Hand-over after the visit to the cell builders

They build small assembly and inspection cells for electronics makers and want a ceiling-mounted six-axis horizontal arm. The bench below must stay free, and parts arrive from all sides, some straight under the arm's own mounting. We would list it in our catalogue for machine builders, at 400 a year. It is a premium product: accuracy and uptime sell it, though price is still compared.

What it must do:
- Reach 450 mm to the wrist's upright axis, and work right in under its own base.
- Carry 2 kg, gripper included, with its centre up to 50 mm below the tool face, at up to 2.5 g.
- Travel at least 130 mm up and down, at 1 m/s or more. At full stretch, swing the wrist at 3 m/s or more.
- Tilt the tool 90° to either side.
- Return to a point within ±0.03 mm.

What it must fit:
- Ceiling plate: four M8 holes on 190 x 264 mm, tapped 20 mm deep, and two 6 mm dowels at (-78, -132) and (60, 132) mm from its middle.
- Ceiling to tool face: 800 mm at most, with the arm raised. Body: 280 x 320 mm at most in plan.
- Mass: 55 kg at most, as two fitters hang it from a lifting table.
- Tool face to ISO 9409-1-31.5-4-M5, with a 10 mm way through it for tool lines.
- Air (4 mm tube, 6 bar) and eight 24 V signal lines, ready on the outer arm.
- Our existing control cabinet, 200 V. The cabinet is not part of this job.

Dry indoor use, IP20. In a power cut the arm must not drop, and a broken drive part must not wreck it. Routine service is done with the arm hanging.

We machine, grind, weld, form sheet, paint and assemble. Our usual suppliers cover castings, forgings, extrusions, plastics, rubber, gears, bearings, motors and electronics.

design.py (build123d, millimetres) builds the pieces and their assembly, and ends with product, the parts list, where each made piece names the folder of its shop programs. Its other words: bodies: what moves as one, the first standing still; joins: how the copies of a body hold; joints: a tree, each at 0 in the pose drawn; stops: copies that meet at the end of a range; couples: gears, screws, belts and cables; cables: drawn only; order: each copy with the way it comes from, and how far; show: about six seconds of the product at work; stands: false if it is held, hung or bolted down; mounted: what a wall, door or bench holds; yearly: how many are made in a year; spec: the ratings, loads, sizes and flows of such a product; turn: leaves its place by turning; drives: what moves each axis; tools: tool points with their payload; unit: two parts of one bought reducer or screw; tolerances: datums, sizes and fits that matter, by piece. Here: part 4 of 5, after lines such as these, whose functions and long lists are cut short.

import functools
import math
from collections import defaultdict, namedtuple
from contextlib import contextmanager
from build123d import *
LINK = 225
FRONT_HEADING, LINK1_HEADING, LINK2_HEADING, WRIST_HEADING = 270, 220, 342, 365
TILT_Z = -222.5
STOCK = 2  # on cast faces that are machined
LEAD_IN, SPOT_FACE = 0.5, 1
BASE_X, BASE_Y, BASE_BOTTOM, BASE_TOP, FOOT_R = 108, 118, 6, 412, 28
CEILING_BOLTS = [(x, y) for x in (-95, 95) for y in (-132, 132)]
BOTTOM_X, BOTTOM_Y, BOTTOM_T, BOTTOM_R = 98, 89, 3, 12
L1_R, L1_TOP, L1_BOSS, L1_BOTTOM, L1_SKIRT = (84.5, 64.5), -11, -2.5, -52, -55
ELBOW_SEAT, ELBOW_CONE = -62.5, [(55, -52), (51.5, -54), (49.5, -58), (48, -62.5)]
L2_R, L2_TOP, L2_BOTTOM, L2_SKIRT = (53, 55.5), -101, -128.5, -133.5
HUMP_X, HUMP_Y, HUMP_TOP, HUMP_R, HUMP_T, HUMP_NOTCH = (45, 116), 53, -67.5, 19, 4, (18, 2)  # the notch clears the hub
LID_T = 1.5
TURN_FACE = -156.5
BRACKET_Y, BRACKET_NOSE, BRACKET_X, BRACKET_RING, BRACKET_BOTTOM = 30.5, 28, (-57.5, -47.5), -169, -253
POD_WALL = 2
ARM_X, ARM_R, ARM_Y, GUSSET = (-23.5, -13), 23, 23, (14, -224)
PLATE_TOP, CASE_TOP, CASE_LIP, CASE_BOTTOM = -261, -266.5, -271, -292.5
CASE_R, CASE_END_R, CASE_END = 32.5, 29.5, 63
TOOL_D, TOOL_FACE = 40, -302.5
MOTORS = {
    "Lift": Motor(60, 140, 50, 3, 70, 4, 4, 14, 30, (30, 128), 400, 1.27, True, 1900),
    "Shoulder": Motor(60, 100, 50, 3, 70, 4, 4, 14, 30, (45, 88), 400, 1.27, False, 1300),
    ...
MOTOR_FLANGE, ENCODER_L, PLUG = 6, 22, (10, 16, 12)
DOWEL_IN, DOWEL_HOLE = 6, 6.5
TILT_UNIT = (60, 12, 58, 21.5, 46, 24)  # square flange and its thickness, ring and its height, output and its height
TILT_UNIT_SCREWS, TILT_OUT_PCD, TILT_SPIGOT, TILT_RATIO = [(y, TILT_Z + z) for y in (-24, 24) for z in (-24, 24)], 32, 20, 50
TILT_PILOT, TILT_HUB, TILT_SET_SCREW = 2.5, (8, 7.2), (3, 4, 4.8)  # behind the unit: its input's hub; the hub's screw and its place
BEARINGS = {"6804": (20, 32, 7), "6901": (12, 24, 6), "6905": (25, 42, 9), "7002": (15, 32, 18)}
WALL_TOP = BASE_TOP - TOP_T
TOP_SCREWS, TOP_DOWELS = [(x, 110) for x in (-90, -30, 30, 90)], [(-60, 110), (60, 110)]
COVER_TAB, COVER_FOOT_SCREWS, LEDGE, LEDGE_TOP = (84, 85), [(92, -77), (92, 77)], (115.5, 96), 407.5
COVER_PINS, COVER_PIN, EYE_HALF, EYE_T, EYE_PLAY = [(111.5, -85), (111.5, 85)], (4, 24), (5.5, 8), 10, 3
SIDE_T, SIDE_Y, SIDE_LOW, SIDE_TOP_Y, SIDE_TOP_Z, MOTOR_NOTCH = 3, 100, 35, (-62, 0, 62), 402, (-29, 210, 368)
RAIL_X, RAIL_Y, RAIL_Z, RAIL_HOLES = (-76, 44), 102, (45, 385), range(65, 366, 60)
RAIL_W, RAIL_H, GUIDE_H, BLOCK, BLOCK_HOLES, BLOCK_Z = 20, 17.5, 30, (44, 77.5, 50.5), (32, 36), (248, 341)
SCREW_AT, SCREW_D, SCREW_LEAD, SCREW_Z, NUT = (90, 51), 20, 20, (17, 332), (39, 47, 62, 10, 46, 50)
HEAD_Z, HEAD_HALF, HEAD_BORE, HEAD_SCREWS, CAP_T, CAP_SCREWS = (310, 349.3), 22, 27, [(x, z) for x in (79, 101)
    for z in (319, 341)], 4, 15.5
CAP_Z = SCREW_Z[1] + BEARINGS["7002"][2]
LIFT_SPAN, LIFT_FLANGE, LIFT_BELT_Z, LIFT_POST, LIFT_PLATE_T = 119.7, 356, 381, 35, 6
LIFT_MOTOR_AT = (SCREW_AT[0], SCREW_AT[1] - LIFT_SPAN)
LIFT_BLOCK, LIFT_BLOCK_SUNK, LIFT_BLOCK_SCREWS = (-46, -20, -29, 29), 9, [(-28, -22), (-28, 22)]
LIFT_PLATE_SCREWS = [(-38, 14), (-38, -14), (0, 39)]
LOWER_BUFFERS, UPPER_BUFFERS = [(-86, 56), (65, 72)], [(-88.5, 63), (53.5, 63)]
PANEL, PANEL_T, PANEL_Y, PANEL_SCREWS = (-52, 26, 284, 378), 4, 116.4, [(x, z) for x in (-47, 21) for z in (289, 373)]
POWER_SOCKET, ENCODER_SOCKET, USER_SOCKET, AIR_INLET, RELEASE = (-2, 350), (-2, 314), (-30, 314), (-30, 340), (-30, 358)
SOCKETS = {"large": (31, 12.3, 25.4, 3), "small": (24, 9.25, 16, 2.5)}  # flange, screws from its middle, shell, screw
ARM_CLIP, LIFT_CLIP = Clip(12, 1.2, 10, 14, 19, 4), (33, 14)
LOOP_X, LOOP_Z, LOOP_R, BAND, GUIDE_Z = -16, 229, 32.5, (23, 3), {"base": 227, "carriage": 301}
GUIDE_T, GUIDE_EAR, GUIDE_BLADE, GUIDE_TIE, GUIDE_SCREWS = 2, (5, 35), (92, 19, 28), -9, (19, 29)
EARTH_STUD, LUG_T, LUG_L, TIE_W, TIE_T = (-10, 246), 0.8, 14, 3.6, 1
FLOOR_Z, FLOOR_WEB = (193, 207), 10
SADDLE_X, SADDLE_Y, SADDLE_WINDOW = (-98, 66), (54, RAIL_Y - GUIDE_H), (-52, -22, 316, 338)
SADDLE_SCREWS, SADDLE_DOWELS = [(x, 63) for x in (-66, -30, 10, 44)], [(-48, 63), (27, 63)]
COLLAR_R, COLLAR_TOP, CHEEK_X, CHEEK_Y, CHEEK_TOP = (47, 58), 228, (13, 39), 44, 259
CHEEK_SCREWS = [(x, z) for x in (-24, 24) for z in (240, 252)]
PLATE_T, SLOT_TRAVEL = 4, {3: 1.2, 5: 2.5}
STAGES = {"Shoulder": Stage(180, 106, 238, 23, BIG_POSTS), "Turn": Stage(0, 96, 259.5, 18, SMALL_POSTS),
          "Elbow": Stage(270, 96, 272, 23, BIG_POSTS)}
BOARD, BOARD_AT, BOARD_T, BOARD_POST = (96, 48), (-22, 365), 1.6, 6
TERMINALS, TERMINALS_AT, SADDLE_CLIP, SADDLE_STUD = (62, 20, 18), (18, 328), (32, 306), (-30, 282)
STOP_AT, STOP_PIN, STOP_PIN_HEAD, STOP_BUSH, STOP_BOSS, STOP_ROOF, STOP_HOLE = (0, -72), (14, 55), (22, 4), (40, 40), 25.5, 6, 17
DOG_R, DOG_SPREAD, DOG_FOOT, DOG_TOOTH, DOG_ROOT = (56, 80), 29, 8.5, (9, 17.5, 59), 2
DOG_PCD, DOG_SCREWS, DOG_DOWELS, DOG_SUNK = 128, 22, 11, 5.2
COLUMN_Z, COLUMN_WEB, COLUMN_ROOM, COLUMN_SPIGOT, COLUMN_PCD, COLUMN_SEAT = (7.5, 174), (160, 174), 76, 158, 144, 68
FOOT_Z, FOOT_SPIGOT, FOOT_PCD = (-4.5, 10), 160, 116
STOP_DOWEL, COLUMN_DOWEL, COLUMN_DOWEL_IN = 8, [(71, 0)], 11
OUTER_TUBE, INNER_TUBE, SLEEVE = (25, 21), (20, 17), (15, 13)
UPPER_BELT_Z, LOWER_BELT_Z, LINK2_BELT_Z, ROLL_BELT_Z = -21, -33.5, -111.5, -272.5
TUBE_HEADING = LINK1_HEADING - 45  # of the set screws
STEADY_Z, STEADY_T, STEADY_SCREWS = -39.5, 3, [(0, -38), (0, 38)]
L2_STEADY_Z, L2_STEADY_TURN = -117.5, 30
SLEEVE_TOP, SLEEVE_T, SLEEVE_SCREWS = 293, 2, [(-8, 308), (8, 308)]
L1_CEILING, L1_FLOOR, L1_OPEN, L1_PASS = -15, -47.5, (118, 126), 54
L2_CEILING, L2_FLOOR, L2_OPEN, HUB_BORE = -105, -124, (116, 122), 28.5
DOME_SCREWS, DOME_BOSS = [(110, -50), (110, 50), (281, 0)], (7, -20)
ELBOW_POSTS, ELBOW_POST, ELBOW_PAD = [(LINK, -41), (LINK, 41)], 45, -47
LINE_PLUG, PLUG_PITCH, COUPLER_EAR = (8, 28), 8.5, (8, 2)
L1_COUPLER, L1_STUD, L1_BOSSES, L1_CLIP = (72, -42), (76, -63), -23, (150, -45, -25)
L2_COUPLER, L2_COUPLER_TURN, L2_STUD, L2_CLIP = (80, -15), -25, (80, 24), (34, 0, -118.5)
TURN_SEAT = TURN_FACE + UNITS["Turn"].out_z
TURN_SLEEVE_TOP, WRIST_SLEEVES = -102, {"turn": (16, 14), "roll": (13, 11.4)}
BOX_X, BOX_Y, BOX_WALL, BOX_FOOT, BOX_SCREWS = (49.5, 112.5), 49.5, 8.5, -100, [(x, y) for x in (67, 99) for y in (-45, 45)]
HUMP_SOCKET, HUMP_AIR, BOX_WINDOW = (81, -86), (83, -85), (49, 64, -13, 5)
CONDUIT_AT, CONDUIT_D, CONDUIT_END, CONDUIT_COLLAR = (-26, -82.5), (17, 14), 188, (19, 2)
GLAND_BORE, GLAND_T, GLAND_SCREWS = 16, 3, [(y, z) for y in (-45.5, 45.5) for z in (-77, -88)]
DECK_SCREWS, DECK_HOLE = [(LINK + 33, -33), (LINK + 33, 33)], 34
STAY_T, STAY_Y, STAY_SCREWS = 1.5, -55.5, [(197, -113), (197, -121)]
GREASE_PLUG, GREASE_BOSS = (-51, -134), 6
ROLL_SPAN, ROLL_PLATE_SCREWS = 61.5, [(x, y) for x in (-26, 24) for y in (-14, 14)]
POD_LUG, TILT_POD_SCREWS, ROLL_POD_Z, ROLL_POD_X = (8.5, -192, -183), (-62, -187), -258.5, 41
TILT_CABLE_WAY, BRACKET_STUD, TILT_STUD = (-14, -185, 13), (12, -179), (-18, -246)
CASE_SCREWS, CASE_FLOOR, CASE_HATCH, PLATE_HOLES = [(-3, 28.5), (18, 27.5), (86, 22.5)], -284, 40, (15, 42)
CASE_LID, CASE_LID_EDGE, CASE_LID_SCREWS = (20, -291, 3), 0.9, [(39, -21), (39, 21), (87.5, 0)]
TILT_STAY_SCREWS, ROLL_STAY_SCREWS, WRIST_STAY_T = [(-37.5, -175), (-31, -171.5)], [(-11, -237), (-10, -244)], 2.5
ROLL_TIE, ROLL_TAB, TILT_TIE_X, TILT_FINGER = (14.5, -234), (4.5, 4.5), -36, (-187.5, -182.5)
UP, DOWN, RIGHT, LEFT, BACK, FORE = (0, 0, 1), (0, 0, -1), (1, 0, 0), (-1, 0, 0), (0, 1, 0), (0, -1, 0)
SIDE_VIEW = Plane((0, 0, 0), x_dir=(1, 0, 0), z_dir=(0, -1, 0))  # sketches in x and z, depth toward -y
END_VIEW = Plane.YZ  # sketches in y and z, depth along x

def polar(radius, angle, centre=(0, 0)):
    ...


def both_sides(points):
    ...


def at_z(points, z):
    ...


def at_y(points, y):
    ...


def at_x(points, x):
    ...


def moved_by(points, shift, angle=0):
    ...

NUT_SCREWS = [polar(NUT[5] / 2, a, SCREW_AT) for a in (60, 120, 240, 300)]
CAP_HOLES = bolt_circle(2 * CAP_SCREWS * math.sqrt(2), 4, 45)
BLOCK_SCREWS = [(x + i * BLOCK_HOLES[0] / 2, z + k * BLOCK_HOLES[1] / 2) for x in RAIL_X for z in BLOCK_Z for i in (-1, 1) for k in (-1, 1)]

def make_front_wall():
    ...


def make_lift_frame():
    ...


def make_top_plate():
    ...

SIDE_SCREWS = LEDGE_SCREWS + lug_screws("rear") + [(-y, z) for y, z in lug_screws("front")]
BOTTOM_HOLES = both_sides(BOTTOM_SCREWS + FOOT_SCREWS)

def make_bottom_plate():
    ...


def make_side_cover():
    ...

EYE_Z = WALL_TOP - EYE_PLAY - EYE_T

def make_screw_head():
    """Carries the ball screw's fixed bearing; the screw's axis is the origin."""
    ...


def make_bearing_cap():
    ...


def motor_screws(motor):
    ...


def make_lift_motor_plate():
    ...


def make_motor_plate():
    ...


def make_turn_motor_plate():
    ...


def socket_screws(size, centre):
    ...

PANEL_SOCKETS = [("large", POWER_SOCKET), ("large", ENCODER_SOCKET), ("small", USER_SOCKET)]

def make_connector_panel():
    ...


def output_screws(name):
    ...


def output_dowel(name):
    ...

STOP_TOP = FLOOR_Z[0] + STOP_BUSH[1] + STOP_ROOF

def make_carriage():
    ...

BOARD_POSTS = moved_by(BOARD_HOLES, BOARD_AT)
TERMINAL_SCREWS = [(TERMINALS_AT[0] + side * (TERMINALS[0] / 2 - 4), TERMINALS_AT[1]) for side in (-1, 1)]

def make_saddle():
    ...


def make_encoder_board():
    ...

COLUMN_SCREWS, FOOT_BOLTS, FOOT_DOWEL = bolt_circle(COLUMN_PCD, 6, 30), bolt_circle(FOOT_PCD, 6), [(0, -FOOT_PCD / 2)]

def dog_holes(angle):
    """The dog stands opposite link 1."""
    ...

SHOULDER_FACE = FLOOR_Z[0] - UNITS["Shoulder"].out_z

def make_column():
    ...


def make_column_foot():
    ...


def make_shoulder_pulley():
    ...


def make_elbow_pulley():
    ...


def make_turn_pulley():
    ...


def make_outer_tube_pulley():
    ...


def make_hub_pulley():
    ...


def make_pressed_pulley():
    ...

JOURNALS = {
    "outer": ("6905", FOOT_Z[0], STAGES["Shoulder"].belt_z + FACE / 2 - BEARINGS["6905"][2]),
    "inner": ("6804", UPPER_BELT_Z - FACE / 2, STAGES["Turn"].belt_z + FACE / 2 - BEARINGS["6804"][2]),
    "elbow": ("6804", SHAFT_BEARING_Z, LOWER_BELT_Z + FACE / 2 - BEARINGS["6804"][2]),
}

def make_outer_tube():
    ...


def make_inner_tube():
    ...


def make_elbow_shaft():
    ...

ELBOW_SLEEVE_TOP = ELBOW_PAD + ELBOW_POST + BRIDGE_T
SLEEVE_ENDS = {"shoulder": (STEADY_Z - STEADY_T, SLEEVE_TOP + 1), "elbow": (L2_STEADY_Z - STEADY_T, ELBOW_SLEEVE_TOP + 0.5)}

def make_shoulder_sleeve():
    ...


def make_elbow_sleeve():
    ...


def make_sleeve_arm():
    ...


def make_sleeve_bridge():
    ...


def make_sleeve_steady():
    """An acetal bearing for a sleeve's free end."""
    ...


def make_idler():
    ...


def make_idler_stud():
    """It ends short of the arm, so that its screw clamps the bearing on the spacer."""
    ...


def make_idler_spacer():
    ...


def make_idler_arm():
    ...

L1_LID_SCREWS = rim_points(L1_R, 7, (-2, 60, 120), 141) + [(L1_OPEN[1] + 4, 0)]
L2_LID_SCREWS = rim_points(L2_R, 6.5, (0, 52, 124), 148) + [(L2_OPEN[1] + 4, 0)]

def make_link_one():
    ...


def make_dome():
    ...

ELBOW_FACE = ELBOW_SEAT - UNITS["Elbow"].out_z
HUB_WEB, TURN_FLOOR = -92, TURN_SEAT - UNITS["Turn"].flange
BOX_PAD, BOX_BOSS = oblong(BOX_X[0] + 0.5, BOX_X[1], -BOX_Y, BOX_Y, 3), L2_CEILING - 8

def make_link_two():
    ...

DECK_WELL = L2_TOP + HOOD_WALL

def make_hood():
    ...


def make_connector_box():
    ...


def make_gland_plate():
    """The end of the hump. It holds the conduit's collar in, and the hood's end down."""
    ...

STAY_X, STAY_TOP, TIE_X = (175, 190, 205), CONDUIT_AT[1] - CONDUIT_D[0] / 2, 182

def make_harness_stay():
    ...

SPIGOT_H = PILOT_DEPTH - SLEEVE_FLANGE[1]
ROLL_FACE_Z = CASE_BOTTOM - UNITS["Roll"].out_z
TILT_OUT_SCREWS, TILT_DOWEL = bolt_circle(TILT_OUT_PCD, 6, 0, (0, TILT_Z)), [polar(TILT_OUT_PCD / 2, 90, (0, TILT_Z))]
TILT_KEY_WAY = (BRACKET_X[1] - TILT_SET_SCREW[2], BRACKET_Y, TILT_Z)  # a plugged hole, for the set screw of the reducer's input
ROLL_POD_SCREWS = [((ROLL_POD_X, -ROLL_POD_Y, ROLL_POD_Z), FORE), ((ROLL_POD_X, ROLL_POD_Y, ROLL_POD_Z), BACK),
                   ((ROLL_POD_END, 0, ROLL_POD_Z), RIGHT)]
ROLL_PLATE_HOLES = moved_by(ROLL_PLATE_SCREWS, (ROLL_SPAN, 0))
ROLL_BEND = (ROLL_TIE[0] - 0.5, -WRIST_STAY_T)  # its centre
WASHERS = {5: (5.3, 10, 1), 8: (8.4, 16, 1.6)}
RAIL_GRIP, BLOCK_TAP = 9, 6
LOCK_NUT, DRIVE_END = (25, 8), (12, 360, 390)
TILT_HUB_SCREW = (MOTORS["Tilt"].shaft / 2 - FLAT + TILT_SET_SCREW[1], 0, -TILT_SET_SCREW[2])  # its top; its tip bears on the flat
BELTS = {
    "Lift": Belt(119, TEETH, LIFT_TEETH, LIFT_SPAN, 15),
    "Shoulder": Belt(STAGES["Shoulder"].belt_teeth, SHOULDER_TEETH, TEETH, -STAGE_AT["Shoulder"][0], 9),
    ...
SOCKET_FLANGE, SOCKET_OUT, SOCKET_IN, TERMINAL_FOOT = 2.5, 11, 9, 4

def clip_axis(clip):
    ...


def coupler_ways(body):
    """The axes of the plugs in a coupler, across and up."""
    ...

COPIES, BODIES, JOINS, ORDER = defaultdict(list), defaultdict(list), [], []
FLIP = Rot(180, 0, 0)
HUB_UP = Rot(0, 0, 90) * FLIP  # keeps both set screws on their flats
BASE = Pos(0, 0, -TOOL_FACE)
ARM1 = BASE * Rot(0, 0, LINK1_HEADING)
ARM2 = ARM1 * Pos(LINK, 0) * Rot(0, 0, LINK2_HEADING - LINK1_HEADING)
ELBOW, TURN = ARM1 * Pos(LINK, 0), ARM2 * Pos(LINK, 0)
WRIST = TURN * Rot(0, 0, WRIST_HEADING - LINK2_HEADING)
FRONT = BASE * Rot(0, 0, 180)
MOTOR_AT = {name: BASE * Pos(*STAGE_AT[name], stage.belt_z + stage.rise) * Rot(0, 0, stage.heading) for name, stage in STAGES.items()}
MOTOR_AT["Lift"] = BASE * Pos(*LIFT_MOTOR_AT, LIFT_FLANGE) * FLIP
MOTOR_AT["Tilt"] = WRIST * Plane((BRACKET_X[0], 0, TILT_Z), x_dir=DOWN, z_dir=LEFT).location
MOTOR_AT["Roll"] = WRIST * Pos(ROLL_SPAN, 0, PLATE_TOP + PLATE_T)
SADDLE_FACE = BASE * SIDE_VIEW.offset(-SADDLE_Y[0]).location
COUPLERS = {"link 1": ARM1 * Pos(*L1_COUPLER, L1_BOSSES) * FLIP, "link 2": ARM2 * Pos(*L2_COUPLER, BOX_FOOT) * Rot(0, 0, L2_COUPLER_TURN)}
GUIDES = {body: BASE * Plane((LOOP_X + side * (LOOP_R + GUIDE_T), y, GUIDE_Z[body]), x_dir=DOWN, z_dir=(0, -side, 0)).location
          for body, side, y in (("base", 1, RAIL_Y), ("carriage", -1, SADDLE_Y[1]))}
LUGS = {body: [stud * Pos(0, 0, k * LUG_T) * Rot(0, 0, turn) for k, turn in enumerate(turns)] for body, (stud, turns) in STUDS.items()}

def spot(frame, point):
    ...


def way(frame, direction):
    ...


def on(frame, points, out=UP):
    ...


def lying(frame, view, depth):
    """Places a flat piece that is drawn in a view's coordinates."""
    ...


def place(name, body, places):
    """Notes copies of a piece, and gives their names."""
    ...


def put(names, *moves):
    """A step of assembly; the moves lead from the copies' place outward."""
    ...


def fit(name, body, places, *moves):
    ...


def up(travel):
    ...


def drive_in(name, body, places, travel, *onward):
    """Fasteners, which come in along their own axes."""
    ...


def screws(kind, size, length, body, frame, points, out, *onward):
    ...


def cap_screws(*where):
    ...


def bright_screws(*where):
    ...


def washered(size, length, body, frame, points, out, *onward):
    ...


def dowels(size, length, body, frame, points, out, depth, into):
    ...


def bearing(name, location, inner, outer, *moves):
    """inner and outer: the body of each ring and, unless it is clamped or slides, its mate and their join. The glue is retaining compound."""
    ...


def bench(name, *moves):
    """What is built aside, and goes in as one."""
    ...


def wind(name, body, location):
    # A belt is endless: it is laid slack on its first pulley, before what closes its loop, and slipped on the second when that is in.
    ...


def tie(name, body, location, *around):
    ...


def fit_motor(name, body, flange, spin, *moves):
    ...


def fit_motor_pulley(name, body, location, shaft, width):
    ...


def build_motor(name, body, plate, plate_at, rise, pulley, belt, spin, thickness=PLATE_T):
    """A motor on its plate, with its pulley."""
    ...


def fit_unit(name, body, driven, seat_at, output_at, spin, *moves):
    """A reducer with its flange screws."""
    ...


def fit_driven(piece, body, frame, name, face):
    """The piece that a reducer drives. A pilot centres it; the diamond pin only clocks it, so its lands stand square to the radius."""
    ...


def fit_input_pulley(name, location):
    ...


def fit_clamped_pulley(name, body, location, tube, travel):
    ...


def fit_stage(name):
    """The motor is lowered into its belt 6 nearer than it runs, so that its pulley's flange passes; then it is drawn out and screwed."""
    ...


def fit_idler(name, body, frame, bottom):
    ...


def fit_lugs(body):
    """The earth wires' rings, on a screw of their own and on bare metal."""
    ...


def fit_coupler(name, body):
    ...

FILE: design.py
def fit_guide(body):
    guide = drive_in("Loop guide", body, [GUIDES[body]], 35)
    cap_screws(4, 8, body, GUIDES[body], [(0, -y, GUIDE_T) for y in GUIDE_SCREWS], UP)
    tie("Loop tie", body, GUIDES[body] * Plane((GUIDE_TIE, 0, 2 * GUIDE_T), x_dir=FORE, z_dir=LEFT).location, *guide)


def fit_steady(body, frame):
    """It centres itself on the sleeve, and is screwed fast there."""
    fit("Sleeve steady", body, frame * Pos(0, 0, -STEADY_T), up(-25))
    cap_screws(3, 8, body, frame, at_z(STEADY_SCREWS, -STEADY_T), DOWN)


def fit_sleeve(name, body, frame, holder):
    JOINS.append([*holder, *fit(f"{name.capitalize()} sleeve", body, frame, up(-10)), "weld"])


def fit_bushes(name, body, frame):
    """They are laid round the lines once these are threaded."""
    low, high = SLEEVE_ENDS[name]
    for end in (frame * Pos(0, 0, high), frame * Pos(0, 0, low) * FLIP):
        JOINS.append([*drive_in("Sleeve bush", body, [end], 10), f"{name.capitalize()} sleeve-1", "press"])


def tube_bearing(name, k, frame, outer, travel):
    """The lower (0) or upper (1) bearing of a drive tube."""
    tube = "Elbow shaft" if name == "elbow" else f"{name.capitalize()} tube"
    bearing(JOURNALS[name][0], frame * Pos(0, 0, JOURNALS[name][k + 1]), (tube.lower(), f"{tube}-1", "press"), outer, up(travel))


def fit_socket(size, body, frame, centre, y, out):
    location = frame * Plane((centre[0], y, centre[1]), x_dir=RIGHT, z_dir=out).location
    drive_in(f"{size.capitalize()} socket", body, [location], SOCKET_IN + 3)
    bright_screws(SOCKETS[size][3], 6, body, location, at_z(socket_screws(size, (0, 0)), SOCKET_FLANGE), UP)
    if size == "small":
        drive_in("Socket cap", body, [location], 15)


def fit_clip(clip, body, frame, foot, toward, out):
    """foot: the point under the cables; toward: the way from the screw to it."""
    location = frame * Plane(Vector(foot) - Vector(toward) * clip.ear, x_dir=toward, z_dir=out).location
    drive_in(f"Cable clip {clip.d}", body, [location], 35)
    cap_screws(clip.screw, 2 * clip.screw, body, location, [(0, 0, 2 * clip.band)], UP)


TOWARD, AWAY = (0, -260, 0), (0, 60, 0)

# The lift
fit("Lift frame", "base", BASE)
dowels(6, 20, "base", BASE, at_z(TOP_DOWELS, WALL_TOP), UP, 10, "Lift frame-1")
fit("Rail", "base", [BASE * Pos(x, RAIL_Y) for x in RAIL_X], TOWARD)
cap_screws(5, 16, "base", BASE, at_y([(x, z) for x in RAIL_X for z in RAIL_HOLES], RAIL_Y - RAIL_GRIP), FORE)
for block_z in BLOCK_Z:
    fit("Guide block", "carriage", [BASE * Pos(x, RAIL_Y, block_z) for x in RAIL_X], up(RAIL_Z[1] + 2 + BLOCK[1] / 2 - block_z), TOWARD)
fit_guide("base")
fit_lugs("base")
with bench("saddle", TOWARD):
    fit("Saddle", "carriage", BASE)
    dowels(6, 20, "carriage", BASE, at_z(SADDLE_DOWELS, FLOOR_Z[1]), DOWN, 10, "Saddle-1")
    fit_guide("carriage")
    fit_lugs("carriage")
    fit_clip(ARM_CLIP, "carriage", BASE, *at_y([SADDLE_CLIP], SADDLE_Y[0]), UP, FORE)
cap_screws(5, 16, "carriage", BASE, at_y(BLOCK_SCREWS, SADDLE_Y[0] + 7), FORE)
with bench("carriage", up(-12), TOWARD):
    fit("Carriage", "carriage", BASE)
    drive_in("Buffer", "carriage", on(BASE, at_z(LOWER_BUFFERS, FLOOR_Z[0]), DOWN), 12)
    JOINS.append([*fit("Stop bush", "carriage", BASE * Pos(*STOP_AT, FLOOR_Z[0]), up(-35)), "Carriage-1", "press"])
    JOINS.append([*fit("Stop pin", "carriage", BASE * Pos(*STOP_AT, STOP_TOP), up(60)), "Stop bush-1", "press"])
cap_screws(6, 20, "carriage", BASE, at_z(SADDLE_SCREWS, FLOOR_Z[0] + 6.5), DOWN, up(-8), TOWARD)
cap_screws(6, 25, "carriage", BASE, at_y(CHEEK_SCREWS, CHEEK_Y), FORE)

SCREW = BASE * Pos(*SCREW_AT)
LIFT_BELT = SCREW * Pos(0, 0, LIFT_BELT_Z) * Rot(0, 0, -90)
put(place("Ball screw", "lift screw", SCREW) + place("Ball nut", "carriage", SCREW * Pos(0, 0, FLOOR_Z[1])), up(400))
cap_screws(5, 20, "carriage", BASE, at_z(NUT_SCREWS, FLOOR_Z[1] + NUT[3]), UP)
fit("Screw head", "base", SCREW, up(100))
cap_screws(6, 20, "base", BASE, at_y(HEAD_SCREWS, BASE_Y - 7), BACK)
bearing("7002", SCREW * Pos(0, 0, SCREW_Z[1]), ("lift screw",), ("base",), up(70))
fit("Lock nut", "lift screw", SCREW * Pos(0, 0, CAP_Z), up(60))
fit("Bearing cap", "base", SCREW * Pos(0, 0, CAP_Z), up(60))
cap_screws(4, 12, "base", SCREW, at_z(CAP_HOLES, CAP_Z + CAP_T), UP)
bearing("6901", SCREW * Pos(0, 0, SCREW_Z[0] - BEARINGS["6901"][2]), ("lift screw", "Ball screw-1", "press"), ("base",), up(-25))
fit_motor_pulley("Screw pulley", "lift screw", SCREW * Pos(0, 0, LIFT_BELT_Z) * FLIP, DRIVE_END[0], BELTS["Lift"].width)

# The shoulder and its two drive tubes. A tube's two pulleys hold it between its bearings. No ring is pressed through its balls: a tube
# goes into a seated bearing against a sleeve on the inner ring, and a bearing that is tight both ways is driven by both rings.
TUBE = BASE * Rot(0, 0, TUBE_HEADING)
fit_unit("Shoulder", "carriage", "link 1", BASE * Pos(0, 0, FLOOR_Z[0]), ARM1 * Pos(0, 0, FLOOR_Z[0]), 0, up(-230))
with bench("column", up(-190)):
    fit_driven("Column", "link 1", ARM1, "Shoulder", SHOULDER_FACE)
    dowels(STOP_DOWEL, 20, "link 1", ARM1, at_z(dog_holes(DOG_DOWELS), COLUMN_WEB[1]), UP, 12, "Column-1")
    dowels(STOP_DOWEL, 20, "link 1", ARM1, at_z(COLUMN_DOWEL, COLUMN_Z[0]), DOWN, COLUMN_DOWEL_IN, "Column-1")
    fit("Stop dog", "link 1", ARM1 * Pos(0, 0, COLUMN_WEB[1]), up(20))
    cap_screws(5, 16, "link 1", ARM1, at_z(dog_holes(DOG_SCREWS), COLUMN_WEB[1] + DOG_FOOT - DOG_SUNK), UP)
cap_screws(4, 16, "link 1", ARM1, at_z(output_screws("Shoulder"), COLUMN_WEB[0] + STOCK), DOWN)
with bench("foot", up(-30)):
    fit("Column foot", "link 1", ARM1)
    dowels(STOP_DOWEL, 16, "link 1", ARM1, at_z(FOOT_DOWEL, FOOT_Z[0]), DOWN, 8, "Column foot-1")
cap_screws(5, 16, "link 1", ARM1, at_z(COLUMN_SCREWS, FOOT_Z[0] + 5.5), DOWN)
fit_input_pulley("Shoulder", BASE * Pos(0, 0, STAGES["Shoulder"].belt_z))
tube_bearing("outer", 1, BASE, ("shoulder input", "Shoulder pulley-1", "press"), 20)
with bench("outer tube", up(-280)):
    fit("Outer tube", "outer tube", TUBE)
    tube_bearing("outer", 0, ARM1, ("link 1",), -25)
    fit_clamped_pulley("Outer tube pulley", "outer tube", TUBE * Pos(0, 0, UPPER_BELT_Z) * HUB_UP, OUTER_TUBE, -25)
fit_clamped_pulley("Outer tube pulley", "outer tube", TUBE * Pos(0, 0, STAGES["Turn"].belt_z), OUTER_TUBE, 25)
with bench("inner tube", up(-340)):
    fit("Inner tube", "inner tube", TUBE)
    tube_bearing("inner", 0, TUBE, ("outer tube", "Outer tube pulley-1", "press"), -25)
tube_bearing("inner", 1, TUBE, ("outer tube", "Outer tube pulley-2", "press"), 35)
# This pulley is warmed to 150 C, and slides on
JOINS.append([*fit("Pressed pulley", "inner tube", TUBE * Pos(0, 0, LOWER_BELT_Z) * FLIP, up(-20)), "Inner tube-1", "press"])
fit_clamped_pulley("Hub pulley", "inner tube", TUBE * Pos(0, 0, STAGES["Elbow"].belt_z), INNER_TUBE, 30)

# The three motors of the carriage, the cable sleeve and the board
for name in STAGES:
    fit_stage(name)
with bench("shoulder sleeve", up(360)):
    fit_sleeve("shoulder", "carriage", BASE, fit("Sleeve arm", "carriage", BASE))
cap_screws(4, 8, "carriage", BASE, at_y(SLEEVE_SCREWS, SADDLE_Y[0] - SLEEVE_T), FORE)
fit_bushes("shoulder", "carriage", BASE)
fit("Terminal block", "carriage", SADDLE_FACE * Pos(*TERMINALS_AT), up(80))
cap_screws(3, 10, "carriage", SADDLE_FACE, at_z(TERMINAL_SCREWS, TERMINAL_FOOT), UP)
drive_in("Board post", "carriage", on(SADDLE_FACE, at_z(BOARD_POSTS, 0)), 10)
fit("Encoder board", "carriage", SADDLE_FACE * Pos(*BOARD_AT, BOARD_POST), up(80))
cap_screws(3, 6, "carriage", SADDLE_FACE, at_z(BOARD_POSTS, BOARD_POST + BOARD_T), UP)

# The box
LIFT_MOTOR = BASE * Pos(*LIFT_MOTOR_AT)
wind("Lift", "base", LIFT_BELT)
with bench("top plate", up(200)):
    fit("Top plate", "base", BASE)
    drive_in("Upper buffer", "base", on(BASE, at_z(UPPER_BUFFERS, WALL_TOP), DOWN), 12)
    drive_in("Lift post", "base", on(LIFT_MOTOR, at_z(LIFT_PLATE_SCREWS[2:], WALL_TOP), DOWN), 10)
    fit("Lift motor block", "base", LIFT_MOTOR * Pos(0, 0, WALL_TOP - LIFT_POST), up(-20))
    cap_screws(5, 35, "base", LIFT_MOTOR, at_z(LIFT_BLOCK_SCREWS, WALL_TOP - LIFT_POST + LIFT_BLOCK_SUNK), DOWN)
    fit_clip(ARM_CLIP, "base", BASE, (*LIFT_CLIP, WALL_TOP), RIGHT, DOWN)
    for side in (BASE, FRONT):
        dowels(*COVER_PIN, "base", side, at_z(COVER_PINS, WALL_TOP), DOWN, LEDGE_TOP - WALL_TOP, "Top plate-1")
cap_screws(6, 20, "base", BASE, at_z(TOP_SCREWS, BASE_TOP - 6.5), UP)
with bench("lift motor", up(-18), (100, 0, 0)):
    build_motor("Lift", "base", "Lift motor plate", LIFT_MOTOR * Pos(0, 0, LIFT_FLANGE), LIFT_BELT_Z - LIFT_FLANGE, "Lift motor pulley",
                BELTS["Lift"], 90 - BELTS["Lift"].second_spin, LIFT_PLATE_T)
washered(5, 16, "base", LIFT_MOTOR, at_z(LIFT_PLATE_SCREWS[:2], LIFT_FLANGE), DOWN, (-8, 0, 0), TOWARD)
washered(5, 16, "base", LIFT_MOTOR, at_z(LIFT_PLATE_SCREWS[2:], LIFT_FLANGE), DOWN)
with bench("panel", AWAY):
    fit("Connector panel", "base", lying(BASE, SIDE_VIEW, -PANEL_Y - PANEL_T))
    for size, centre in PANEL_SOCKETS:
        fit_socket(size, "base", BASE, centre, PANEL_Y + PANEL_T, BACK)
    drive_in("Air union", "base", on(BASE, at_y([AIR_INLET], PANEL_Y + PANEL_T), BACK), 15)
    drive_in("Release button", "base", on(BASE, at_y([RELEASE], PANEL_Y + PANEL_T), BACK), 15)
cap_screws(4, 10, "base", BASE, at_y(PANEL_SCREWS, PANEL_Y + PANEL_T), BACK)
with bench("front wall", up(-12), TOWARD):
    fit("Front wall", "base", FRONT)
    dowels(6, 20, "base", FRONT, at_z(TOP_DOWELS, WALL_TOP), UP, 10, "Front wall-1")
cap_screws(6, 20, "base", FRONT, at_z(TOP_SCREWS, BASE_TOP - 6.5), UP)
for out, face in ((RIGHT, LEDGE[0]), (LEFT, -LEDGE[0] - SIDE_T)):
    fit("Side plate", "base", lying(BASE, END_VIEW, face), Vector(out) * 40)
    screws("Button screw", 5, 12, "base", BASE, at_x(SIDE_SCREWS, out[0] * (LEDGE[0] + SIDE_T)), out)
# A cover comes off under any ceiling: with lift and bottom plate let down, it is lowered off its pins. The glue is methacrylate
for name, side in (("right cover", BASE), ("left cover", FRONT)):
    with bench(name, up(-EYE_T - 2), way(side, (60, 0, 0))):
        cover = fit("Side cover", "base", side)
        JOINS.extend([eye, *cover, "glue"] for eye in fit("Cover eye", "base", [side * Pos(*p, EYE_Z) for p in COVER_PINS],
                                                          way(side, (-30, 0, 0))))
fit("Bottom plate", "base", BASE, up(-60))
screws("Sunk screw", 3, 10, "base", BASE, at_z(BOTTOM_HOLES, BASE_BOTTOM - BOTTOM_T), DOWN)

# The arm, built on a bench. Its idlers are left swung out. When a drive pulley is in, its belt is slipped on from below, through the
# lid's opening; then the idler is pressed in, and its screw is tightened from outside.
LINK_SPIN, SHAFT = BELTS["Link"].second_spin, ELBOW * Rot(0, 0, BELTS["Upper"].second_spin)
with bench("arm", up(-60)):
    fit("Link one", "link 1", ARM1)
    fit_coupler("Coupler", "link 1")
    fit_lugs("link 1")
    fit_unit("Elbow", "link 1", "link 2", ELBOW * Pos(0, 0, ELBOW_SEAT), ARM2 * Pos(0, 0, ELBOW_SEAT), -LINK_SPIN, up(-40))
    fit_input_pulley("Elbow", ELBOW * Pos(0, 0, LOWER_BELT_Z) * Rot(0, 0, -LINK_SPIN))
    tube_bearing("elbow", 1, ELBOW, ("elbow input", "Elbow pulley-1", "press"), 30)
    fit_clip(ARM_CLIP, "link 1", ARM1, L1_CLIP, BACK, UP)
    fit_idler("lower", "link 1", ARM1, L1_BOTTOM)
    fit_idler("upper", "link 1", ARM1, L1_BOTTOM)
    wind("Link", "link 1", ARM1 * Pos(0, 0, LOWER_BELT_Z) * FLIP)
    with bench("link 2", up(-60)):
        fit_driven("Link two", "link 2", ARM2, "Elbow", ELBOW_FACE)
        fit_unit("Turn", "link 2", "wrist", TURN * Pos(0, 0, TURN_SEAT), WRIST * Pos(0, 0, TURN_SEAT), LINK_SPIN, up(70))
        fit_input_pulley("Turn", TURN * Pos(0, 0, LINK2_BELT_Z) * Rot(0, 0, LINK_SPIN))
        fit_idler("forearm", "link 2", ARM2, L2_BOTTOM)
        wind("Link", "link 2", ARM2 * Pos(0, 0, LINK2_BELT_Z))
        fit_coupler("Wrist coupler", "link 2")
        fit_lugs("link 2")
        fit("Connector box", "link 2", ARM2, up(40))
        bright_screws(3, 20, "link 2", ARM2, at_z(BOX_SCREWS, BOX_BOSS + SPOT_FACE), DOWN)
        fit("Hood", "link 2", ARM2, up(45))
        bright_screws(3, 8, "link 2", ARM2, at_z(DECK_SCREWS, DECK_WELL), UP)
        fit_socket("small", "link 2", ARM2, HUMP_SOCKET, -BOX_Y, FORE)
        drive_in("Air union", "link 2", on(ARM2, at_y([HUMP_AIR], BOX_Y), BACK), 15)
        CONDUIT = ARM2 * Plane((BOX_X[1], *CONDUIT_AT), x_dir=BACK, z_dir=RIGHT).location
        drive_in("Conduit", "link 2", [CONDUIT], 100)
        drive_in("Gland plate", "link 2", [lying(ARM2, END_VIEW, BOX_X[1])], 200)
        bright_screws(3, 8, "link 2", ARM2, at_x(GLAND_SCREWS, BOX_X[1] + GLAND_T), RIGHT)
        drive_in("Gland nut", "link 2", [CONDUIT * Pos(0, 0, GLAND_T)], 200)
        fit("Harness stay", "link 2", ARM2, way(ARM2, (0, -50, 0)))
        cap_screws(3, 6, "link 2", ARM2, at_y(STAY_SCREWS, STAY_Y - STAY_T), FORE)
        tie("Conduit tie", "link 2", CONDUIT * Pos(0, 0, TIE_X - BOX_X[1]), "Conduit-1", "Harness stay-1")
        bright_screws(4, 6, "link 2", ARM2, [(LINK, *GREASE_PLUG)], FORE)
    cap_screws(4, 16, "link 2", ARM2, at_z(output_screws("Elbow"), HUB_WEB + 0.5), DOWN)
    with bench("elbow shaft", up(-140)):
        fit("Elbow shaft", "elbow shaft", SHAFT)
        tube_bearing("elbow", 0, ARM2, ("link 2",), -25)
        JOINS.append([*fit("Pressed pulley", "elbow shaft", ARM2 * Pos(0, 0, LINK2_BELT_Z) * FLIP, up(-20)), "Elbow shaft-1", "press"])
    fit_clamped_pulley("Hub pulley", "elbow shaft", SHAFT * Pos(0, 0, UPPER_BELT_Z), INNER_TUBE, 30)
    wind("Upper", "link 1", ARM1 * Pos(0, 0, UPPER_BELT_Z))
    drive_in("Elbow post", "link 1", on(ARM1, at_z(ELBOW_POSTS, ELBOW_PAD)), 50)
    with bench("elbow sleeve", up(130)):
        fit_sleeve("elbow", "link 1", ELBOW, fit("Sleeve bridge", "link 1", ELBOW * Pos(0, 0, ELBOW_PAD + ELBOW_POST)))
    cap_screws(4, 8, "link 1", ARM1, at_z(ELBOW_POSTS, ELBOW_SLEEVE_TOP), UP)
    fit_bushes("elbow", "link 1", ELBOW)
    fit("Dome", "link 1", ARM1, up(30))
    drive_in("Tapping screw", "link 1", on(ARM1, at_z(DOME_SCREWS, DOME_BOSS[1] - 3.5), DOWN), 50)
cap_screws(5, 20, "link 1", ARM1, at_z(FOOT_BOLTS, L1_CEILING + SPOT_FACE), DOWN)
fit_steady("link 1", ARM1 * Pos(0, 0, STEADY_Z))
fit_steady("link 2", ARM2 * Pos(0, 0, L2_STEADY_Z) * Rot(0, 0, L2_STEADY_TURN))
fit_clip(ARM_CLIP, "link 2", ARM2, L2_CLIP, BACK, DOWN)
fit("Link one lid", "link 1", ARM1 * Pos(0, 0, L1_SKIRT - LID_T), way(ARM1, (-250, 0, 0)))
screws("Button screw", 3, 6, "link 1", ARM1, at_z(L1_LID_SCREWS, L1_SKIRT - LID_T), DOWN)
fit("Link two lid", "link 2", ARM2 * Pos(0, 0, L2_SKIRT - LID_T), up(-30))
screws("Button screw", 3, 6, "link 2", ARM2, at_z(L2_LID_SCREWS, L2_SKIRT - LID_T), DOWN)

# The wrist
TILT = WRIST * Plane((BRACKET_X[1], 0, TILT_Z), x_dir=BACK, z_dir=RIGHT).location
fit("Turn sleeve", "wrist", WRIST * Pos(0, 0, TURN_FACE + SPIGOT_H), up(-60))
with bench("wrist bracket", up(-30)):
    fit_driven("Wrist bracket", "wrist", WRIST, "Turn", TURN_FACE)
cap_screws(4, 20, "wrist", WRIST, at_z(output_screws("Turn"), BRACKET_RING), DOWN)

with bench("tilt body", way(WRIST, (150, 0, 0))):
    put(place("Tilt reducer", "wrist", TILT) + place("Tilt output", "tilt body", TILT)
        + place("Tilt input", "tilt rotor", TILT))
    # These four go in with the reducer, and are tightened in the bracket with the tilt body swung 45 degrees to each side
    cap_screws(4, 20, "wrist", WRIST, at_x(TILT_UNIT_SCREWS, BRACKET_X[1] + TILT_UNIT[1]), RIGHT)
    with bench("tilt arm", way(WRIST, (60, 0, 0))):
        fit("Tilt body", "tilt body", WRIST)
        dowels(3, 2 * DOWEL_IN, "tilt body", WRIST, at_x(TILT_DOWEL, ARM_X[0]), LEFT, DOWEL_IN, "Tilt body-1")
    cap_screws(3, 12, "tilt body", WRIST, at_x(TILT_OUT_SCREWS, ARM_X[1] - 3.5), RIGHT)
    with bench("roll case", up(-30)):
        fit("Roll case", "tilt body", WRIST)
        fit_unit("Roll", "tilt body", "tool", WRIST * Pos(0, 0, CASE_BOTTOM), WRIST * Pos(0, 0, CASE_BOTTOM), 0, up(-30))
        fit_input_pulley("Roll", WRIST * Pos(0, 0, ROLL_BELT_Z))
        wind("Roll", "tilt body", WRIST * Pos(0, 0, ROLL_BELT_Z))
    bright_screws(3, 12, "tilt body", WRIST, at_z(both_sides(CASE_SCREWS[:2]), PLATE_TOP), UP)
    cap_screws(3, 8, "tilt body", WRIST, at_z(both_sides(CASE_SCREWS[2:]), PLATE_TOP - 3.2), UP)
    with bench("roll motor", up(40)):
        build_motor("Roll", "tilt body", "Roll motor plate", WRIST * Pos(ROLL_SPAN, 0, PLATE_TOP), PLATE_TOP + PLATE_T - ROLL_BELT_Z,
                    "Roll motor pulley", BELTS["Roll"], BELTS["Roll"].second_spin)
    cap_screws(3, 8, "tilt body", WRIST, at_z(ROLL_PLATE_HOLES, PLATE_TOP + PLATE_T), UP)
    fit("Roll case lid", "tilt body", WRIST * Pos(0, 0, CASE_LID[1] - CASE_LID[2]), up(-20))
    screws("Sunk screw", 3, 8, "tilt body", WRIST, at_z(CASE_LID_SCREWS, CASE_LID[1] - CASE_LID[2]), DOWN)
    screws("Button screw", 4, 6, "tilt body", WRIST, [(0, 0.5 - CASE_R, CASE_FLOOR - 3.5)], FORE)
    fit("Roll sleeve", "tool", WRIST * Pos(0, 0, ROLL_FACE_Z + SPIGOT_H), up(-45))
    with bench("tool flange", up(-20)):
        fit("Tool flange", "tool", WRIST)
        dowels(3, 2 * DOWEL_IN, "tool", WRIST, at_z(output_dowel("Roll"), ROLL_FACE_Z), UP, DOWEL_IN, "Tool flange-1")
    cap_screws(2.5, 8, "tool", WRIST, at_z(output_screws("Roll"), TOOL_FACE + 3.2), DOWN)
    fit("Roll pod", "tilt body", WRIST, up(110))
    for point, out in ROLL_POD_SCREWS:
        bright_screws(3, 6, "tilt body", WRIST, [Vector(point) + Vector(out) * (POD_WALL + 0.25)], out)
    fit("Roll stay", "tilt body", lying(WRIST, SIDE_VIEW, ARM_Y), way(WRIST, (0, -30, 0)))
    cap_screws(3, 6, "tilt body", WRIST, at_y(ROLL_STAY_SCREWS, -ARM_Y - WRIST_STAY_T), FORE)
fit_motor("Tilt", "wrist", MOTOR_AT["Tilt"], -90, way(WRIST, (-40, 0, 0)))
cap_screws(4, 12, "wrist", MOTOR_AT["Tilt"], at_z(motor_screws(MOTORS["Tilt"]), MOTOR_FLANGE), UP)
screws("Set screw", *TILT_SET_SCREW[:2], "tilt rotor", TILT, [TILT_HUB_SCREW], RIGHT, way(WRIST, (0, BRACKET_Y, 0)))
screws("Button screw", 4, 6, "wrist", WRIST, [TILT_KEY_WAY], BACK)
fit_lugs("wrist")
fit_lugs("tilt body")
fit("Tilt pod", "wrist", WRIST, way(WRIST, (-110, 0, 0)))
for side in (BACK, FORE):
    bright_screws(3, 8, "wrist", WRIST, at_y([TILT_POD_SCREWS], side[1] * (BRACKET_Y - 0.05)), side)
fit("Tilt stay", "wrist", lying(WRIST, SIDE_VIEW, BRACKET_Y), way(WRIST, (0, -30, 0)))
cap_screws(3, 6, "wrist", WRIST, at_y(TILT_STAY_SCREWS, -BRACKET_Y - WRIST_STAY_T), FORE)
tie("Tilt tie", "wrist", WRIST * Plane((TILT_TIE_X, -BRACKET_Y - WRIST_STAY_T, TILT_FINGER[0]), x_dir=BACK, z_dir=RIGHT).location,
    "Tilt stay-1")
tie("Roll tie", "tilt body", WRIST * Pos(ROLL_BEND[0] + 2 * WRIST_STAY_T, ROLL_TAB[1], ROLL_TIE[1]) * Rot(0, 0, 180), "Roll stay-1")

# The hump is closed last, when the wrist's lines are plugged in. Its lid slides in from the side with its screws standing in it, and
# they are tightened with the elbow straight
with bench("hump lid", up(6.5), way(ARM2, (0, -120, 0))):
    fit("Hump lid", "link 2", ARM2)
    bright_screws(3, 10, "link 2", ARM2, at_z(BOX_SCREWS, HUMP_TOP), UP)

# The bolts reach 18 into the ceiling
for side in (BASE, FRONT):
    lip = [p for p in CEILING_BOLTS if p[1] > 0]
    fit("Washer M8", "base", on(side, at_z(lip, WALL_TOP), DOWN), way(side, AWAY))
    drive_in("Ceiling bolt", "base", on(side, at_z(lip, WALL_TOP - WASHERS[8][2]), DOWN), 40, way(side, AWAY))


# ================================================================ cables
def through(body, frame, *points):
    return [[body, spot(frame, point), way(frame, Vector(heading).normalized())] for point, heading in points]


def cable(diameter, *runs, finish="black rubber"):
    return {"d": diameter, "finish": finish, "through": [point for run in runs for point in run]}


def plug(name, k, body):
    """The end of a cable in a motor's power or encoder plug."""
    motor = MOTORS[name]
    return through(body, MOTOR_AT[name], ((-motor.square / 2 - PLUG[0], 0, motor.plugs[k]), RIGHT))


def loop(layer, depth, window):
    """Down the frame's guide, round the rolling loop, up the saddle's guide and through its window. layer: from the guides inward."""
    radius, y = LOOP_R - layer, (RAIL_Y + SADDLE_Y[1]) / 2 + depth
    fixed, moving = LOOP_X + radius, LOOP_X - radius
    return (through("base", BASE, ((fixed, y, GUIDE_Z["base"] - GUIDE_TIE + 3), DOWN), ((fixed, y, LOOP_Z + 4), DOWN))
            + through("carriage", BASE, ((LOOP_X, y, LOOP_Z - radius), LEFT), ((moving, y, LOOP_Z), UP),
                      ((moving, y, GUIDE_Z["carriage"] - GUIDE_TIE + 2), UP), ((window[0], SADDLE_Y[1] - 6, window[1]), (0.15, -1, 0)),
                      ((window[0] + 3, SADDLE_Y[0] - 2, window[1]), (0.3, -1, 0))))


def panel(centre, inside=SOCKET_IN, heading=FORE):
    return through("base", BASE, ((centre[0], PANEL_Y + PANEL_T - inside, centre[1]), heading))


def bundled(lane, body, frame, *points):
    """One line of a bundle whose middle passes these points; its lane, given at the first, turns with each bend."""
    lane, before, placed = Vector(lane), Vector(points[0][1]), []
    for point, heading in points:
        if (axis := before.cross(Vector(heading))).length > 1e-6:
            lane = lane.rotate(Axis((0, 0, 0), axis), before.get_angle(Vector(heading)))
        placed.append((tuple(Vector(point) + lane), heading))
        before = Vector(heading)
    return through(body, frame, *placed)


def backward(run):
    return [[body, point, [-c + 0 for c in heading]] for body, point, heading in run[::-1]]


# Seven lines go out along the arm: power and encoder of tilt and of roll, the user's cores, air, and earth.
# Each has a place in a ring where they form a bundle, and in a row where they lie flat.
RING = [polar(3.8, angle) for angle in (260, 320, 200, 20, 140, 80)] + [(0, 0)]
ROW = [3.7 * (k - 2.5) for k in range(6)] + [0]
AIR, EARTH = 5, 6
SLEEVE_EXIT, ARCH = ARM1 * Rot(0, 0, -40), ELBOW * Rot(0, 0, 48)
UNDER_L1, UNDER_L2 = L1_SKIRT + 2.2, L2_SKIRT + 2.2


def pin(body, k, end):
    """The near (-1) or far (1) end of plug k in a coupler."""
    return through(body, COUPLERS[body], ((end * LINE_PLUG[1] / 2, *coupler_ways(body)[k]), RIGHT))


def lug(body, k):
    """The end of the earth wire that arrives at a body (0), or goes on from it (1)."""
    return through(body, LUGS[body][k], ((0, LUG_L, 2), BACK if k else FORE))


def carried(*points):
    return through("carriage", BASE, *points)


def shoulder_run(k):
    """Through the saddle's clip, down the shoulder sleeve and out under the belts."""
    (x, y), clip = RING[k], (SADDLE_CLIP[0], SADDLE_Y[0] - clip_axis(ARM_CLIP), SADDLE_CLIP[1])
    lane = Vector(x, y).rotate(Axis.Z, LINK1_HEADING - 40)
    rising = bundled(lane, "carriage", BASE, ((0, 0, SLEEVE_TOP - 20), UP), ((0, 0, SLEEVE_TOP + 1), UP),
                     ((4, 16, SLEEVE_TOP + 16), (0.25, 1, 0)), ((clip[0] - 6, *clip[1:]), RIGHT), ((clip[0] + 6, *clip[1:]), RIGHT),
                     ((57, 40, clip[2] + 18), (0, -0.3, 1)))
    return backward(rising[:2] if k == EARTH else rising) + through("link 1", SLEEVE_EXIT, ((x, y, STEADY_Z - 2), DOWN),
        ((x + 13, ROW[k] * 0.6, UNDER_L1), RIGHT), ((30, ROW[k], UNDER_L1 + 1), (1, 0, 0.1)))


def elbow_run(k):
    """Along the wall of link 1, above the lower idler; over and down the elbow; through link 2's clip and up behind its guard."""
    (x, y), row = RING[k], ROW[k]
    first, second = (*L1_CLIP[:2], L1_CLIP[2] + clip_axis(ARM_CLIP)), (*L2_CLIP[:2], L2_CLIP[2] - clip_axis(ARM_CLIP))
    window = (sum(BOX_WINDOW[:2]) / 2, sum(BOX_WINDOW[2:]) / 2)
    return (bundled((0, y, -x), "link 1", ARM1, ((112, -39, -33), (1, 0, 0.2)), ((first[0] - 5, *first[1:]), RIGHT),
                    ((first[0] + 5, *first[1:]), RIGHT), ((182, -42, -6), (0.8, 0.35, 0.7)))
            + through("link 1", ARCH, ((-38, row, 6), (1, 0, 0.5)), ((x - 13, row * 0.8, 12.5), RIGHT), ((x, y, 0.5), DOWN),
                      ((x, y, SLEEVE_ENDS["elbow"][0] + 1), DOWN))
            + through("link 2", ARM2, ((12, row * 0.6, UNDER_L2 + 0.4), RIGHT))
            + bundled((0, y, x), "link 2", ARM2, ((second[0] - 5, *second[1:]), RIGHT), ((second[0] + 5, *second[1:]), RIGHT),
                      ((*window, L2_CEILING - 2), UP)))


def wrist_run(side, high):
    """Through the conduit, over the arch and down the turn sleeve."""
    (y, z), down = CONDUIT_AT, moved_by([(high, side)], (LINK, 0), 45)[0]
    return (through("link 2", ARM2, *[((x, y + side, z + high), RIGHT) for x in (BOX_X[1] - 3, CONDUIT_END - 6)],
                    ((207 - side / 2, -19 + side, -73 + 1.2 * high), (1, 0.7, 0.05)), ((*down, TURN_SLEEVE_TOP + 4), DOWN))
            + through("wrist", ARM2, ((*down, BRACKET_RING + 2), DOWN)))


def tilt_way(tied, across, high=0):
    """Under the bracket, through its tie and into the pod."""
    y, z, _ = TILT_CABLE_WAY
    return through("wrist", WRIST, ((-15, tied - 5, z + 4), (-1, -0.55, -0.3)), ((TILT_TIE_X + 1, y + tied, z), LEFT),
                   ((BRACKET_X[0] + 4, y + across, z + high), LEFT))


def roll_way(across, inward=0):
    """Across the tilt axis, with a bow that is its slack, and through its tie."""
    x, z = ROLL_TIE[0] - inward, ROLL_TIE[1]
    return through("tilt body", WRIST, ((x, across, z + 3), DOWN), ((x, across, z - 2), DOWN))


TERMINAL_Y, BOARD_Y = SADDLE_Y[0] - TERMINALS[2], SADDLE_Y[0] - BOARD_POST - BOARD_T - 6
BOARD_PLUGS = {"Shoulder": (-32, 16), "Elbow": (-16, 16), "Turn": (0, 16), "Tilt": (16, 16), "Roll": (32, 16), "trunk": (31, -12)}


def terminal(x, z, heading=FORE):
    return carried(((TERMINALS_AT[0] + x, TERMINAL_Y, TERMINALS_AT[1] + z), heading))


def board_plug(name, heading=FORE):
    x, z = moved_by([BOARD_PLUGS[name]], BOARD_AT)[0]
    return carried(((x, BOARD_Y, z), heading))


def earth(*runs, finish="green and yellow plastic"):
    return cable(2, *runs, finish=finish)


def lift_run(socket, across):
    """Up from the panel, over the saddle and through the clip under the top plate."""
    x, z = LIFT_CLIP[0] + across, WALL_TOP - clip_axis(ARM_CLIP)
    return panel((socket[0] + 5, socket[1] + 5)) + through("base", BASE, ((8 + across, 92, 372), (0.2, -0.1, 1)),
        ((x, SADDLE_Y[1] - 6, WALL_TOP - 4), FORE), ((x, LIFT_CLIP[1] + 6, z), FORE), ((x, LIFT_CLIP[1] - 6, z), FORE))


LIFT_PLUG = (LIFT_MOTOR_AT[0] - MOTORS["Lift"].square / 2 - PLUG[0] / 2, LIFT_MOTOR_AT[1], [LIFT_FLANGE - z for z in MOTORS["Lift"].plugs])
TILT_PLUGS = [BRACKET_X[0] - z for z in MOTORS["Tilt"].plugs]
ROLL_PLUG = (ROLL_SPAN - MOTORS["Roll"].square / 2 - PLUG[0], [PLATE_TOP + PLATE_T + z for z in MOTORS["Roll"].plugs])
ARM_STARTS = [terminal(14, 6, (0.2, -0.6, 1)) + carried(((46, 31, 348), RIGHT)),
              board_plug("Tilt") + carried(((14, 22, 372), (1, 0, -0.4)), ((55, 30, 345), (0.2, 0.2, -1))),
              terminal(10, 6, (0.2, -0.6, 1)) + carried(((44, 28, 350), RIGHT)),
              board_plug("Roll") + carried(((26, 26, 372), (1, 0, -0.4)), ((59, 32, 345), (0.2, 0.2, -1))),
              terminal(6, 6, (0.2, -0.6, 1)) + carried(((42, 31, 353), RIGHT))]
ARM_SIZES, WRIST_SIZES, WRIST_PLUGS = (3.5, 3, 3.5, 3, 3.5), (4, 3.5, 4, 3.5), (0, 2, 1, 3)
WRIST_ENDS = [
    tilt_way(2.2, 2.2) + through("wrist", WRIST, ((TILT_PLUGS[0] + PLUG[2] / 2, -5, TILT_Z + 28), (-1, 0.7, -0.9))),
    tilt_way(-2.2, -2.2) + through("wrist", WRIST, ((TILT_PLUGS[1], -PLUG[1] / 2, TILT_Z + 27), (-1, 0.6, -0.4))),
    roll_way(2.2) + through("tilt body", WRIST, ((ROLL_PLUG[0], 2.2, ROLL_PLUG[1][0]), RIGHT)),
    roll_way(-2.2) + through("tilt body", WRIST, ((25, -7, -248), (1, -0.5, 0)), ((37, -12, -234), UP),
                             ((ROLL_PLUG[0] + PLUG[0] / 2, -4, ROLL_PLUG[1][1] - PLUG[2] / 2), UP))]
CABLES = [
    cable(BAND[1], panel(POWER_SOCKET), through("base", BASE, ((8, 87, 322), (0.2, 0, -1))), loop(1.5, 0, (-46, 330)),
          carried(((-20, 24, 332), RIGHT)), terminal(-22, 4, (0.6, 1, 0))),
    cable(BAND[1], panel(ENCODER_SOCKET), through("base", BASE, ((5, 91, 290), (0.2, 0, -1))), loop(4.5, 4, (-42, 333)),
          carried(((-12, 24, 346), (1, 0, 0.5))), board_plug("trunk", BACK)),
    cable(BAND[1], panel(USER_SOCKET), through("base", BASE, ((-8, 86, 296), (1, -0.4, -1))), loop(4.5, -7.5, (-42, 324)),
          carried(((-20, 24, 322), RIGHT)), terminal(-22, -6, (0.6, 1, 0))),
    cable(5, lift_run(POWER_SOCKET, 2.7),
          through("base", BASE, ((38, -30, 350), DOWN), ((LIFT_PLUG[0], LIFT_PLUG[1] + PLUG[1] / 2, LIFT_PLUG[2][0]), (0.3, -1, 0)))),
    cable(4.5, lift_run(ENCODER_SOCKET, -2.7),
          through("base", BASE, ((33, -30, 350), DOWN), ((LIFT_PLUG[0] - 2, -47, 298), DOWN),
                  ((LIFT_PLUG[0], LIFT_PLUG[1], LIFT_PLUG[2][1] + PLUG[2] / 2), DOWN))),
    cable(5, terminal(-14, -4), carried(((-14, 8, 318), (-1, -0.4, -0.4))), plug("Shoulder", 0, "carriage")),
    cable(5, terminal(-8, 4), plug("Elbow", 0, "carriage")),
    cable(5, terminal(0, -2), plug("Turn", 0, "carriage")),
    cable(4.5, board_plug("Shoulder"), carried(((-34, 16, 380), (1, -0.3, -0.2)), ((-18, 4, 364), DOWN)), plug("Shoulder", 1, "carriage")),
    cable(4.5, board_plug("Elbow"), plug("Elbow", 1, "carriage")),
    cable(4.5, board_plug("Turn"), plug("Turn", 1, "carriage")),
    *[cable(d, start, shoulder_run(k), pin("link 1", k, -1)) for k, (d, start) in enumerate(zip(ARM_SIZES, ARM_STARTS))],
    *[cable(ARM_SIZES[k], pin("link 1", k, 1), elbow_run(k), pin("link 2", place, -1)) for k, place in enumerate(WRIST_PLUGS)],
    *[cable(d, pin("link 2", place, 1), wrist_run(2.1 if place > 1 else -2.1, 2.1 if place % 2 else -2.1), end)
      for d, place, end in zip(WRIST_SIZES, WRIST_PLUGS, WRIST_ENDS)],
    cable(ARM_SIZES[4], pin("link 1", 4, 1), elbow_run(4),
          through("link 2", ARM2, ((60, -21, -88), (0.5, -1, 0.1)), ((HUMP_SOCKET[0] - 3, SOCKET_IN - BOX_Y, HUMP_SOCKET[1]), (0.6, -1, 0)))),
    cable(4, panel(AIR_INLET, 12), through("base", BASE, ((-8, 90, 318), (0.8, -0.1, -1))), loop(8, 0, (-37, 329)),
          carried(((-8, 30, 343), RIGHT), ((40, 32, 345), RIGHT)), shoulder_run(AIR), pin("link 1", AIR, -1), finish="blue plastic"),
    cable(4, pin("link 1", AIR, 1), elbow_run(AIR), through("link 2", ARM2, ((HUMP_AIR[0], BOX_Y - 12, HUMP_AIR[1]), BACK)),
          finish="blue plastic"),
    cable(3, panel((POWER_SOCKET[0] - 6, POWER_SOCKET[1] - 4)), through("base", BASE, ((EARTH_STUD[0] - 8, RAIL_Y - 4, 322), DOWN)),
          lug("base", 0), finish="green and yellow plastic"),
    earth(lug("base", 1), loop(7, 6, (-34, 322)), carried(((-33, 44, 310), DOWN)), lug("carriage", 0)),
    earth(lug("carriage", 1), carried(((-12, 30, 312), (0.4, -1, 0))), shoulder_run(EARTH), lug("link 1", 0)),
    earth(lug("link 1", 1), elbow_run(EARTH), through("link 2", ARM2, ((56, 10, -92), BACK)), lug("link 2", 0)),
    earth(lug("link 2", 1), through("link 2", ARM2, ((100, -6, -93), FORE)), wrist_run(0, -5), tilt_way(-5.2, -2, -3.4),
          through("wrist", WRIST, ((-63, -10, -190.5), (0, 1, -0.1))), lug("wrist", 0), finish="black rubber"),  # in black sleeving
    earth(lug("wrist", 1), through("wrist", WRIST, ((-63, -10, -179), (0, -1, -0.3))), backward(tilt_way(-7.4, -2, 3.4)),
          through("wrist", WRIST, ((-1, -3, -187), (0.5, 0.3, -1))), roll_way(0, 3.3),
          through("tilt body", WRIST, ((9.5, 9, TILT_STUD[1]), (-0.15, 1, 0))), lug("tilt body", 0), finish="black rubber"),
    cable(2.5, panel(RELEASE, 12), through("base", BASE, ((-19, 99, 355), RIGHT)),
          panel((POWER_SOCKET[0] - 6, POWER_SOCKET[1] + 3), heading=BACK)),
]


def copies(name, piece):
    return [location * piece for location in COPIES[name]]


if __name__ == "__main__":
    assembly = Compound(children=[
        *copies("Lift frame", make_lift_frame()),  # Lift frame
        *copies("Saddle", make_saddle()),  # Saddle
        *copies("Carriage", make_carriage()),  # Carriage
        *copies("Screw head", make_screw_head()),  # Screw head
        *copies("Bearing cap", make_bearing_cap()),  # Bearing cap
        *copies("Column", make_column()),  # Column
        *copies("Column foot", make_column_foot()),  # Column foot
        *copies("Shoulder pulley", make_shoulder_pulley()),  # Shoulder pulley
        *copies("Outer tube", make_outer_tube()),  # Outer tube
        *copies("Outer tube pulley", make_outer_tube_pulley()),  # Outer tube pulley
        *copies("Inner tube", make_inner_tube()),  # Inner tube
        *copies("Pressed pulley", make_pressed_pulley()),  # Pressed pulley
        *copies("Hub pulley", make_hub_pulley()),  # Hub pulley
        *copies("Motor plate", make_motor_plate()),  # Motor plate
        *copies("Turn motor plate", make_turn_motor_plate()),  # Turn motor plate
        *copies("Sleeve arm", make_sleeve_arm()),  # Sleeve arm
        *copies("Shoulder sleeve", make_shoulder_sleeve()),  # Shoulder sleeve
        *copies("Encoder board", make_encoder_board()),  # Encoder board
        *copies("Top plate", make_top_plate()),  # Top plate
        *copies("Lift motor plate", make_lift_motor_plate()),  # Lift motor plate
        *copies("Connector panel", make_connector_panel()),  # Connector panel
        *copies("Front wall", make_front_wall()),  # Front wall
        *copies("Side cover", make_side_cover()),  # Side cover
        *copies("Bottom plate", make_bottom_plate()),  # Bottom plate
        *copies("Link one", make_link_one()),  # Link one
        *copies("Elbow pulley", make_elbow_pulley()),  # Elbow pulley
        *copies("Idler arm", make_idler_arm()),  # Idler arm
        *copies("Idler spacer", make_idler_spacer()),  # Idler spacer
        *copies("Idler", make_idler()),  # Idler
        *copies("Idler stud", make_idler_stud()),  # Idler stud
        *copies("Link two", make_link_two()),  # Link two
        *copies("Turn pulley", make_turn_pulley()),  # Turn pulley
        *copies("Connector box", make_connector_box()),  # Connector box
        *copies("Hood", make_hood()),  # Hood
        *copies("Gland plate", make_gland_plate()),  # Gland plate
        *copies("Harness stay", make_harness_stay()),  # Harness stay
        *copies("Elbow shaft", make_elbow_shaft()),  # Elbow shaft
        *copies("Sleeve bridge", make_sleeve_bridge()),  # Sleeve bridge
        *copies("Elbow sleeve", make_elbow_sleeve()),  # Elbow sleeve
        *copies("Dome", make_dome()),  # Dome

        *copies("Sleeve steady", make_sleeve_steady()),  # Sleeve steady
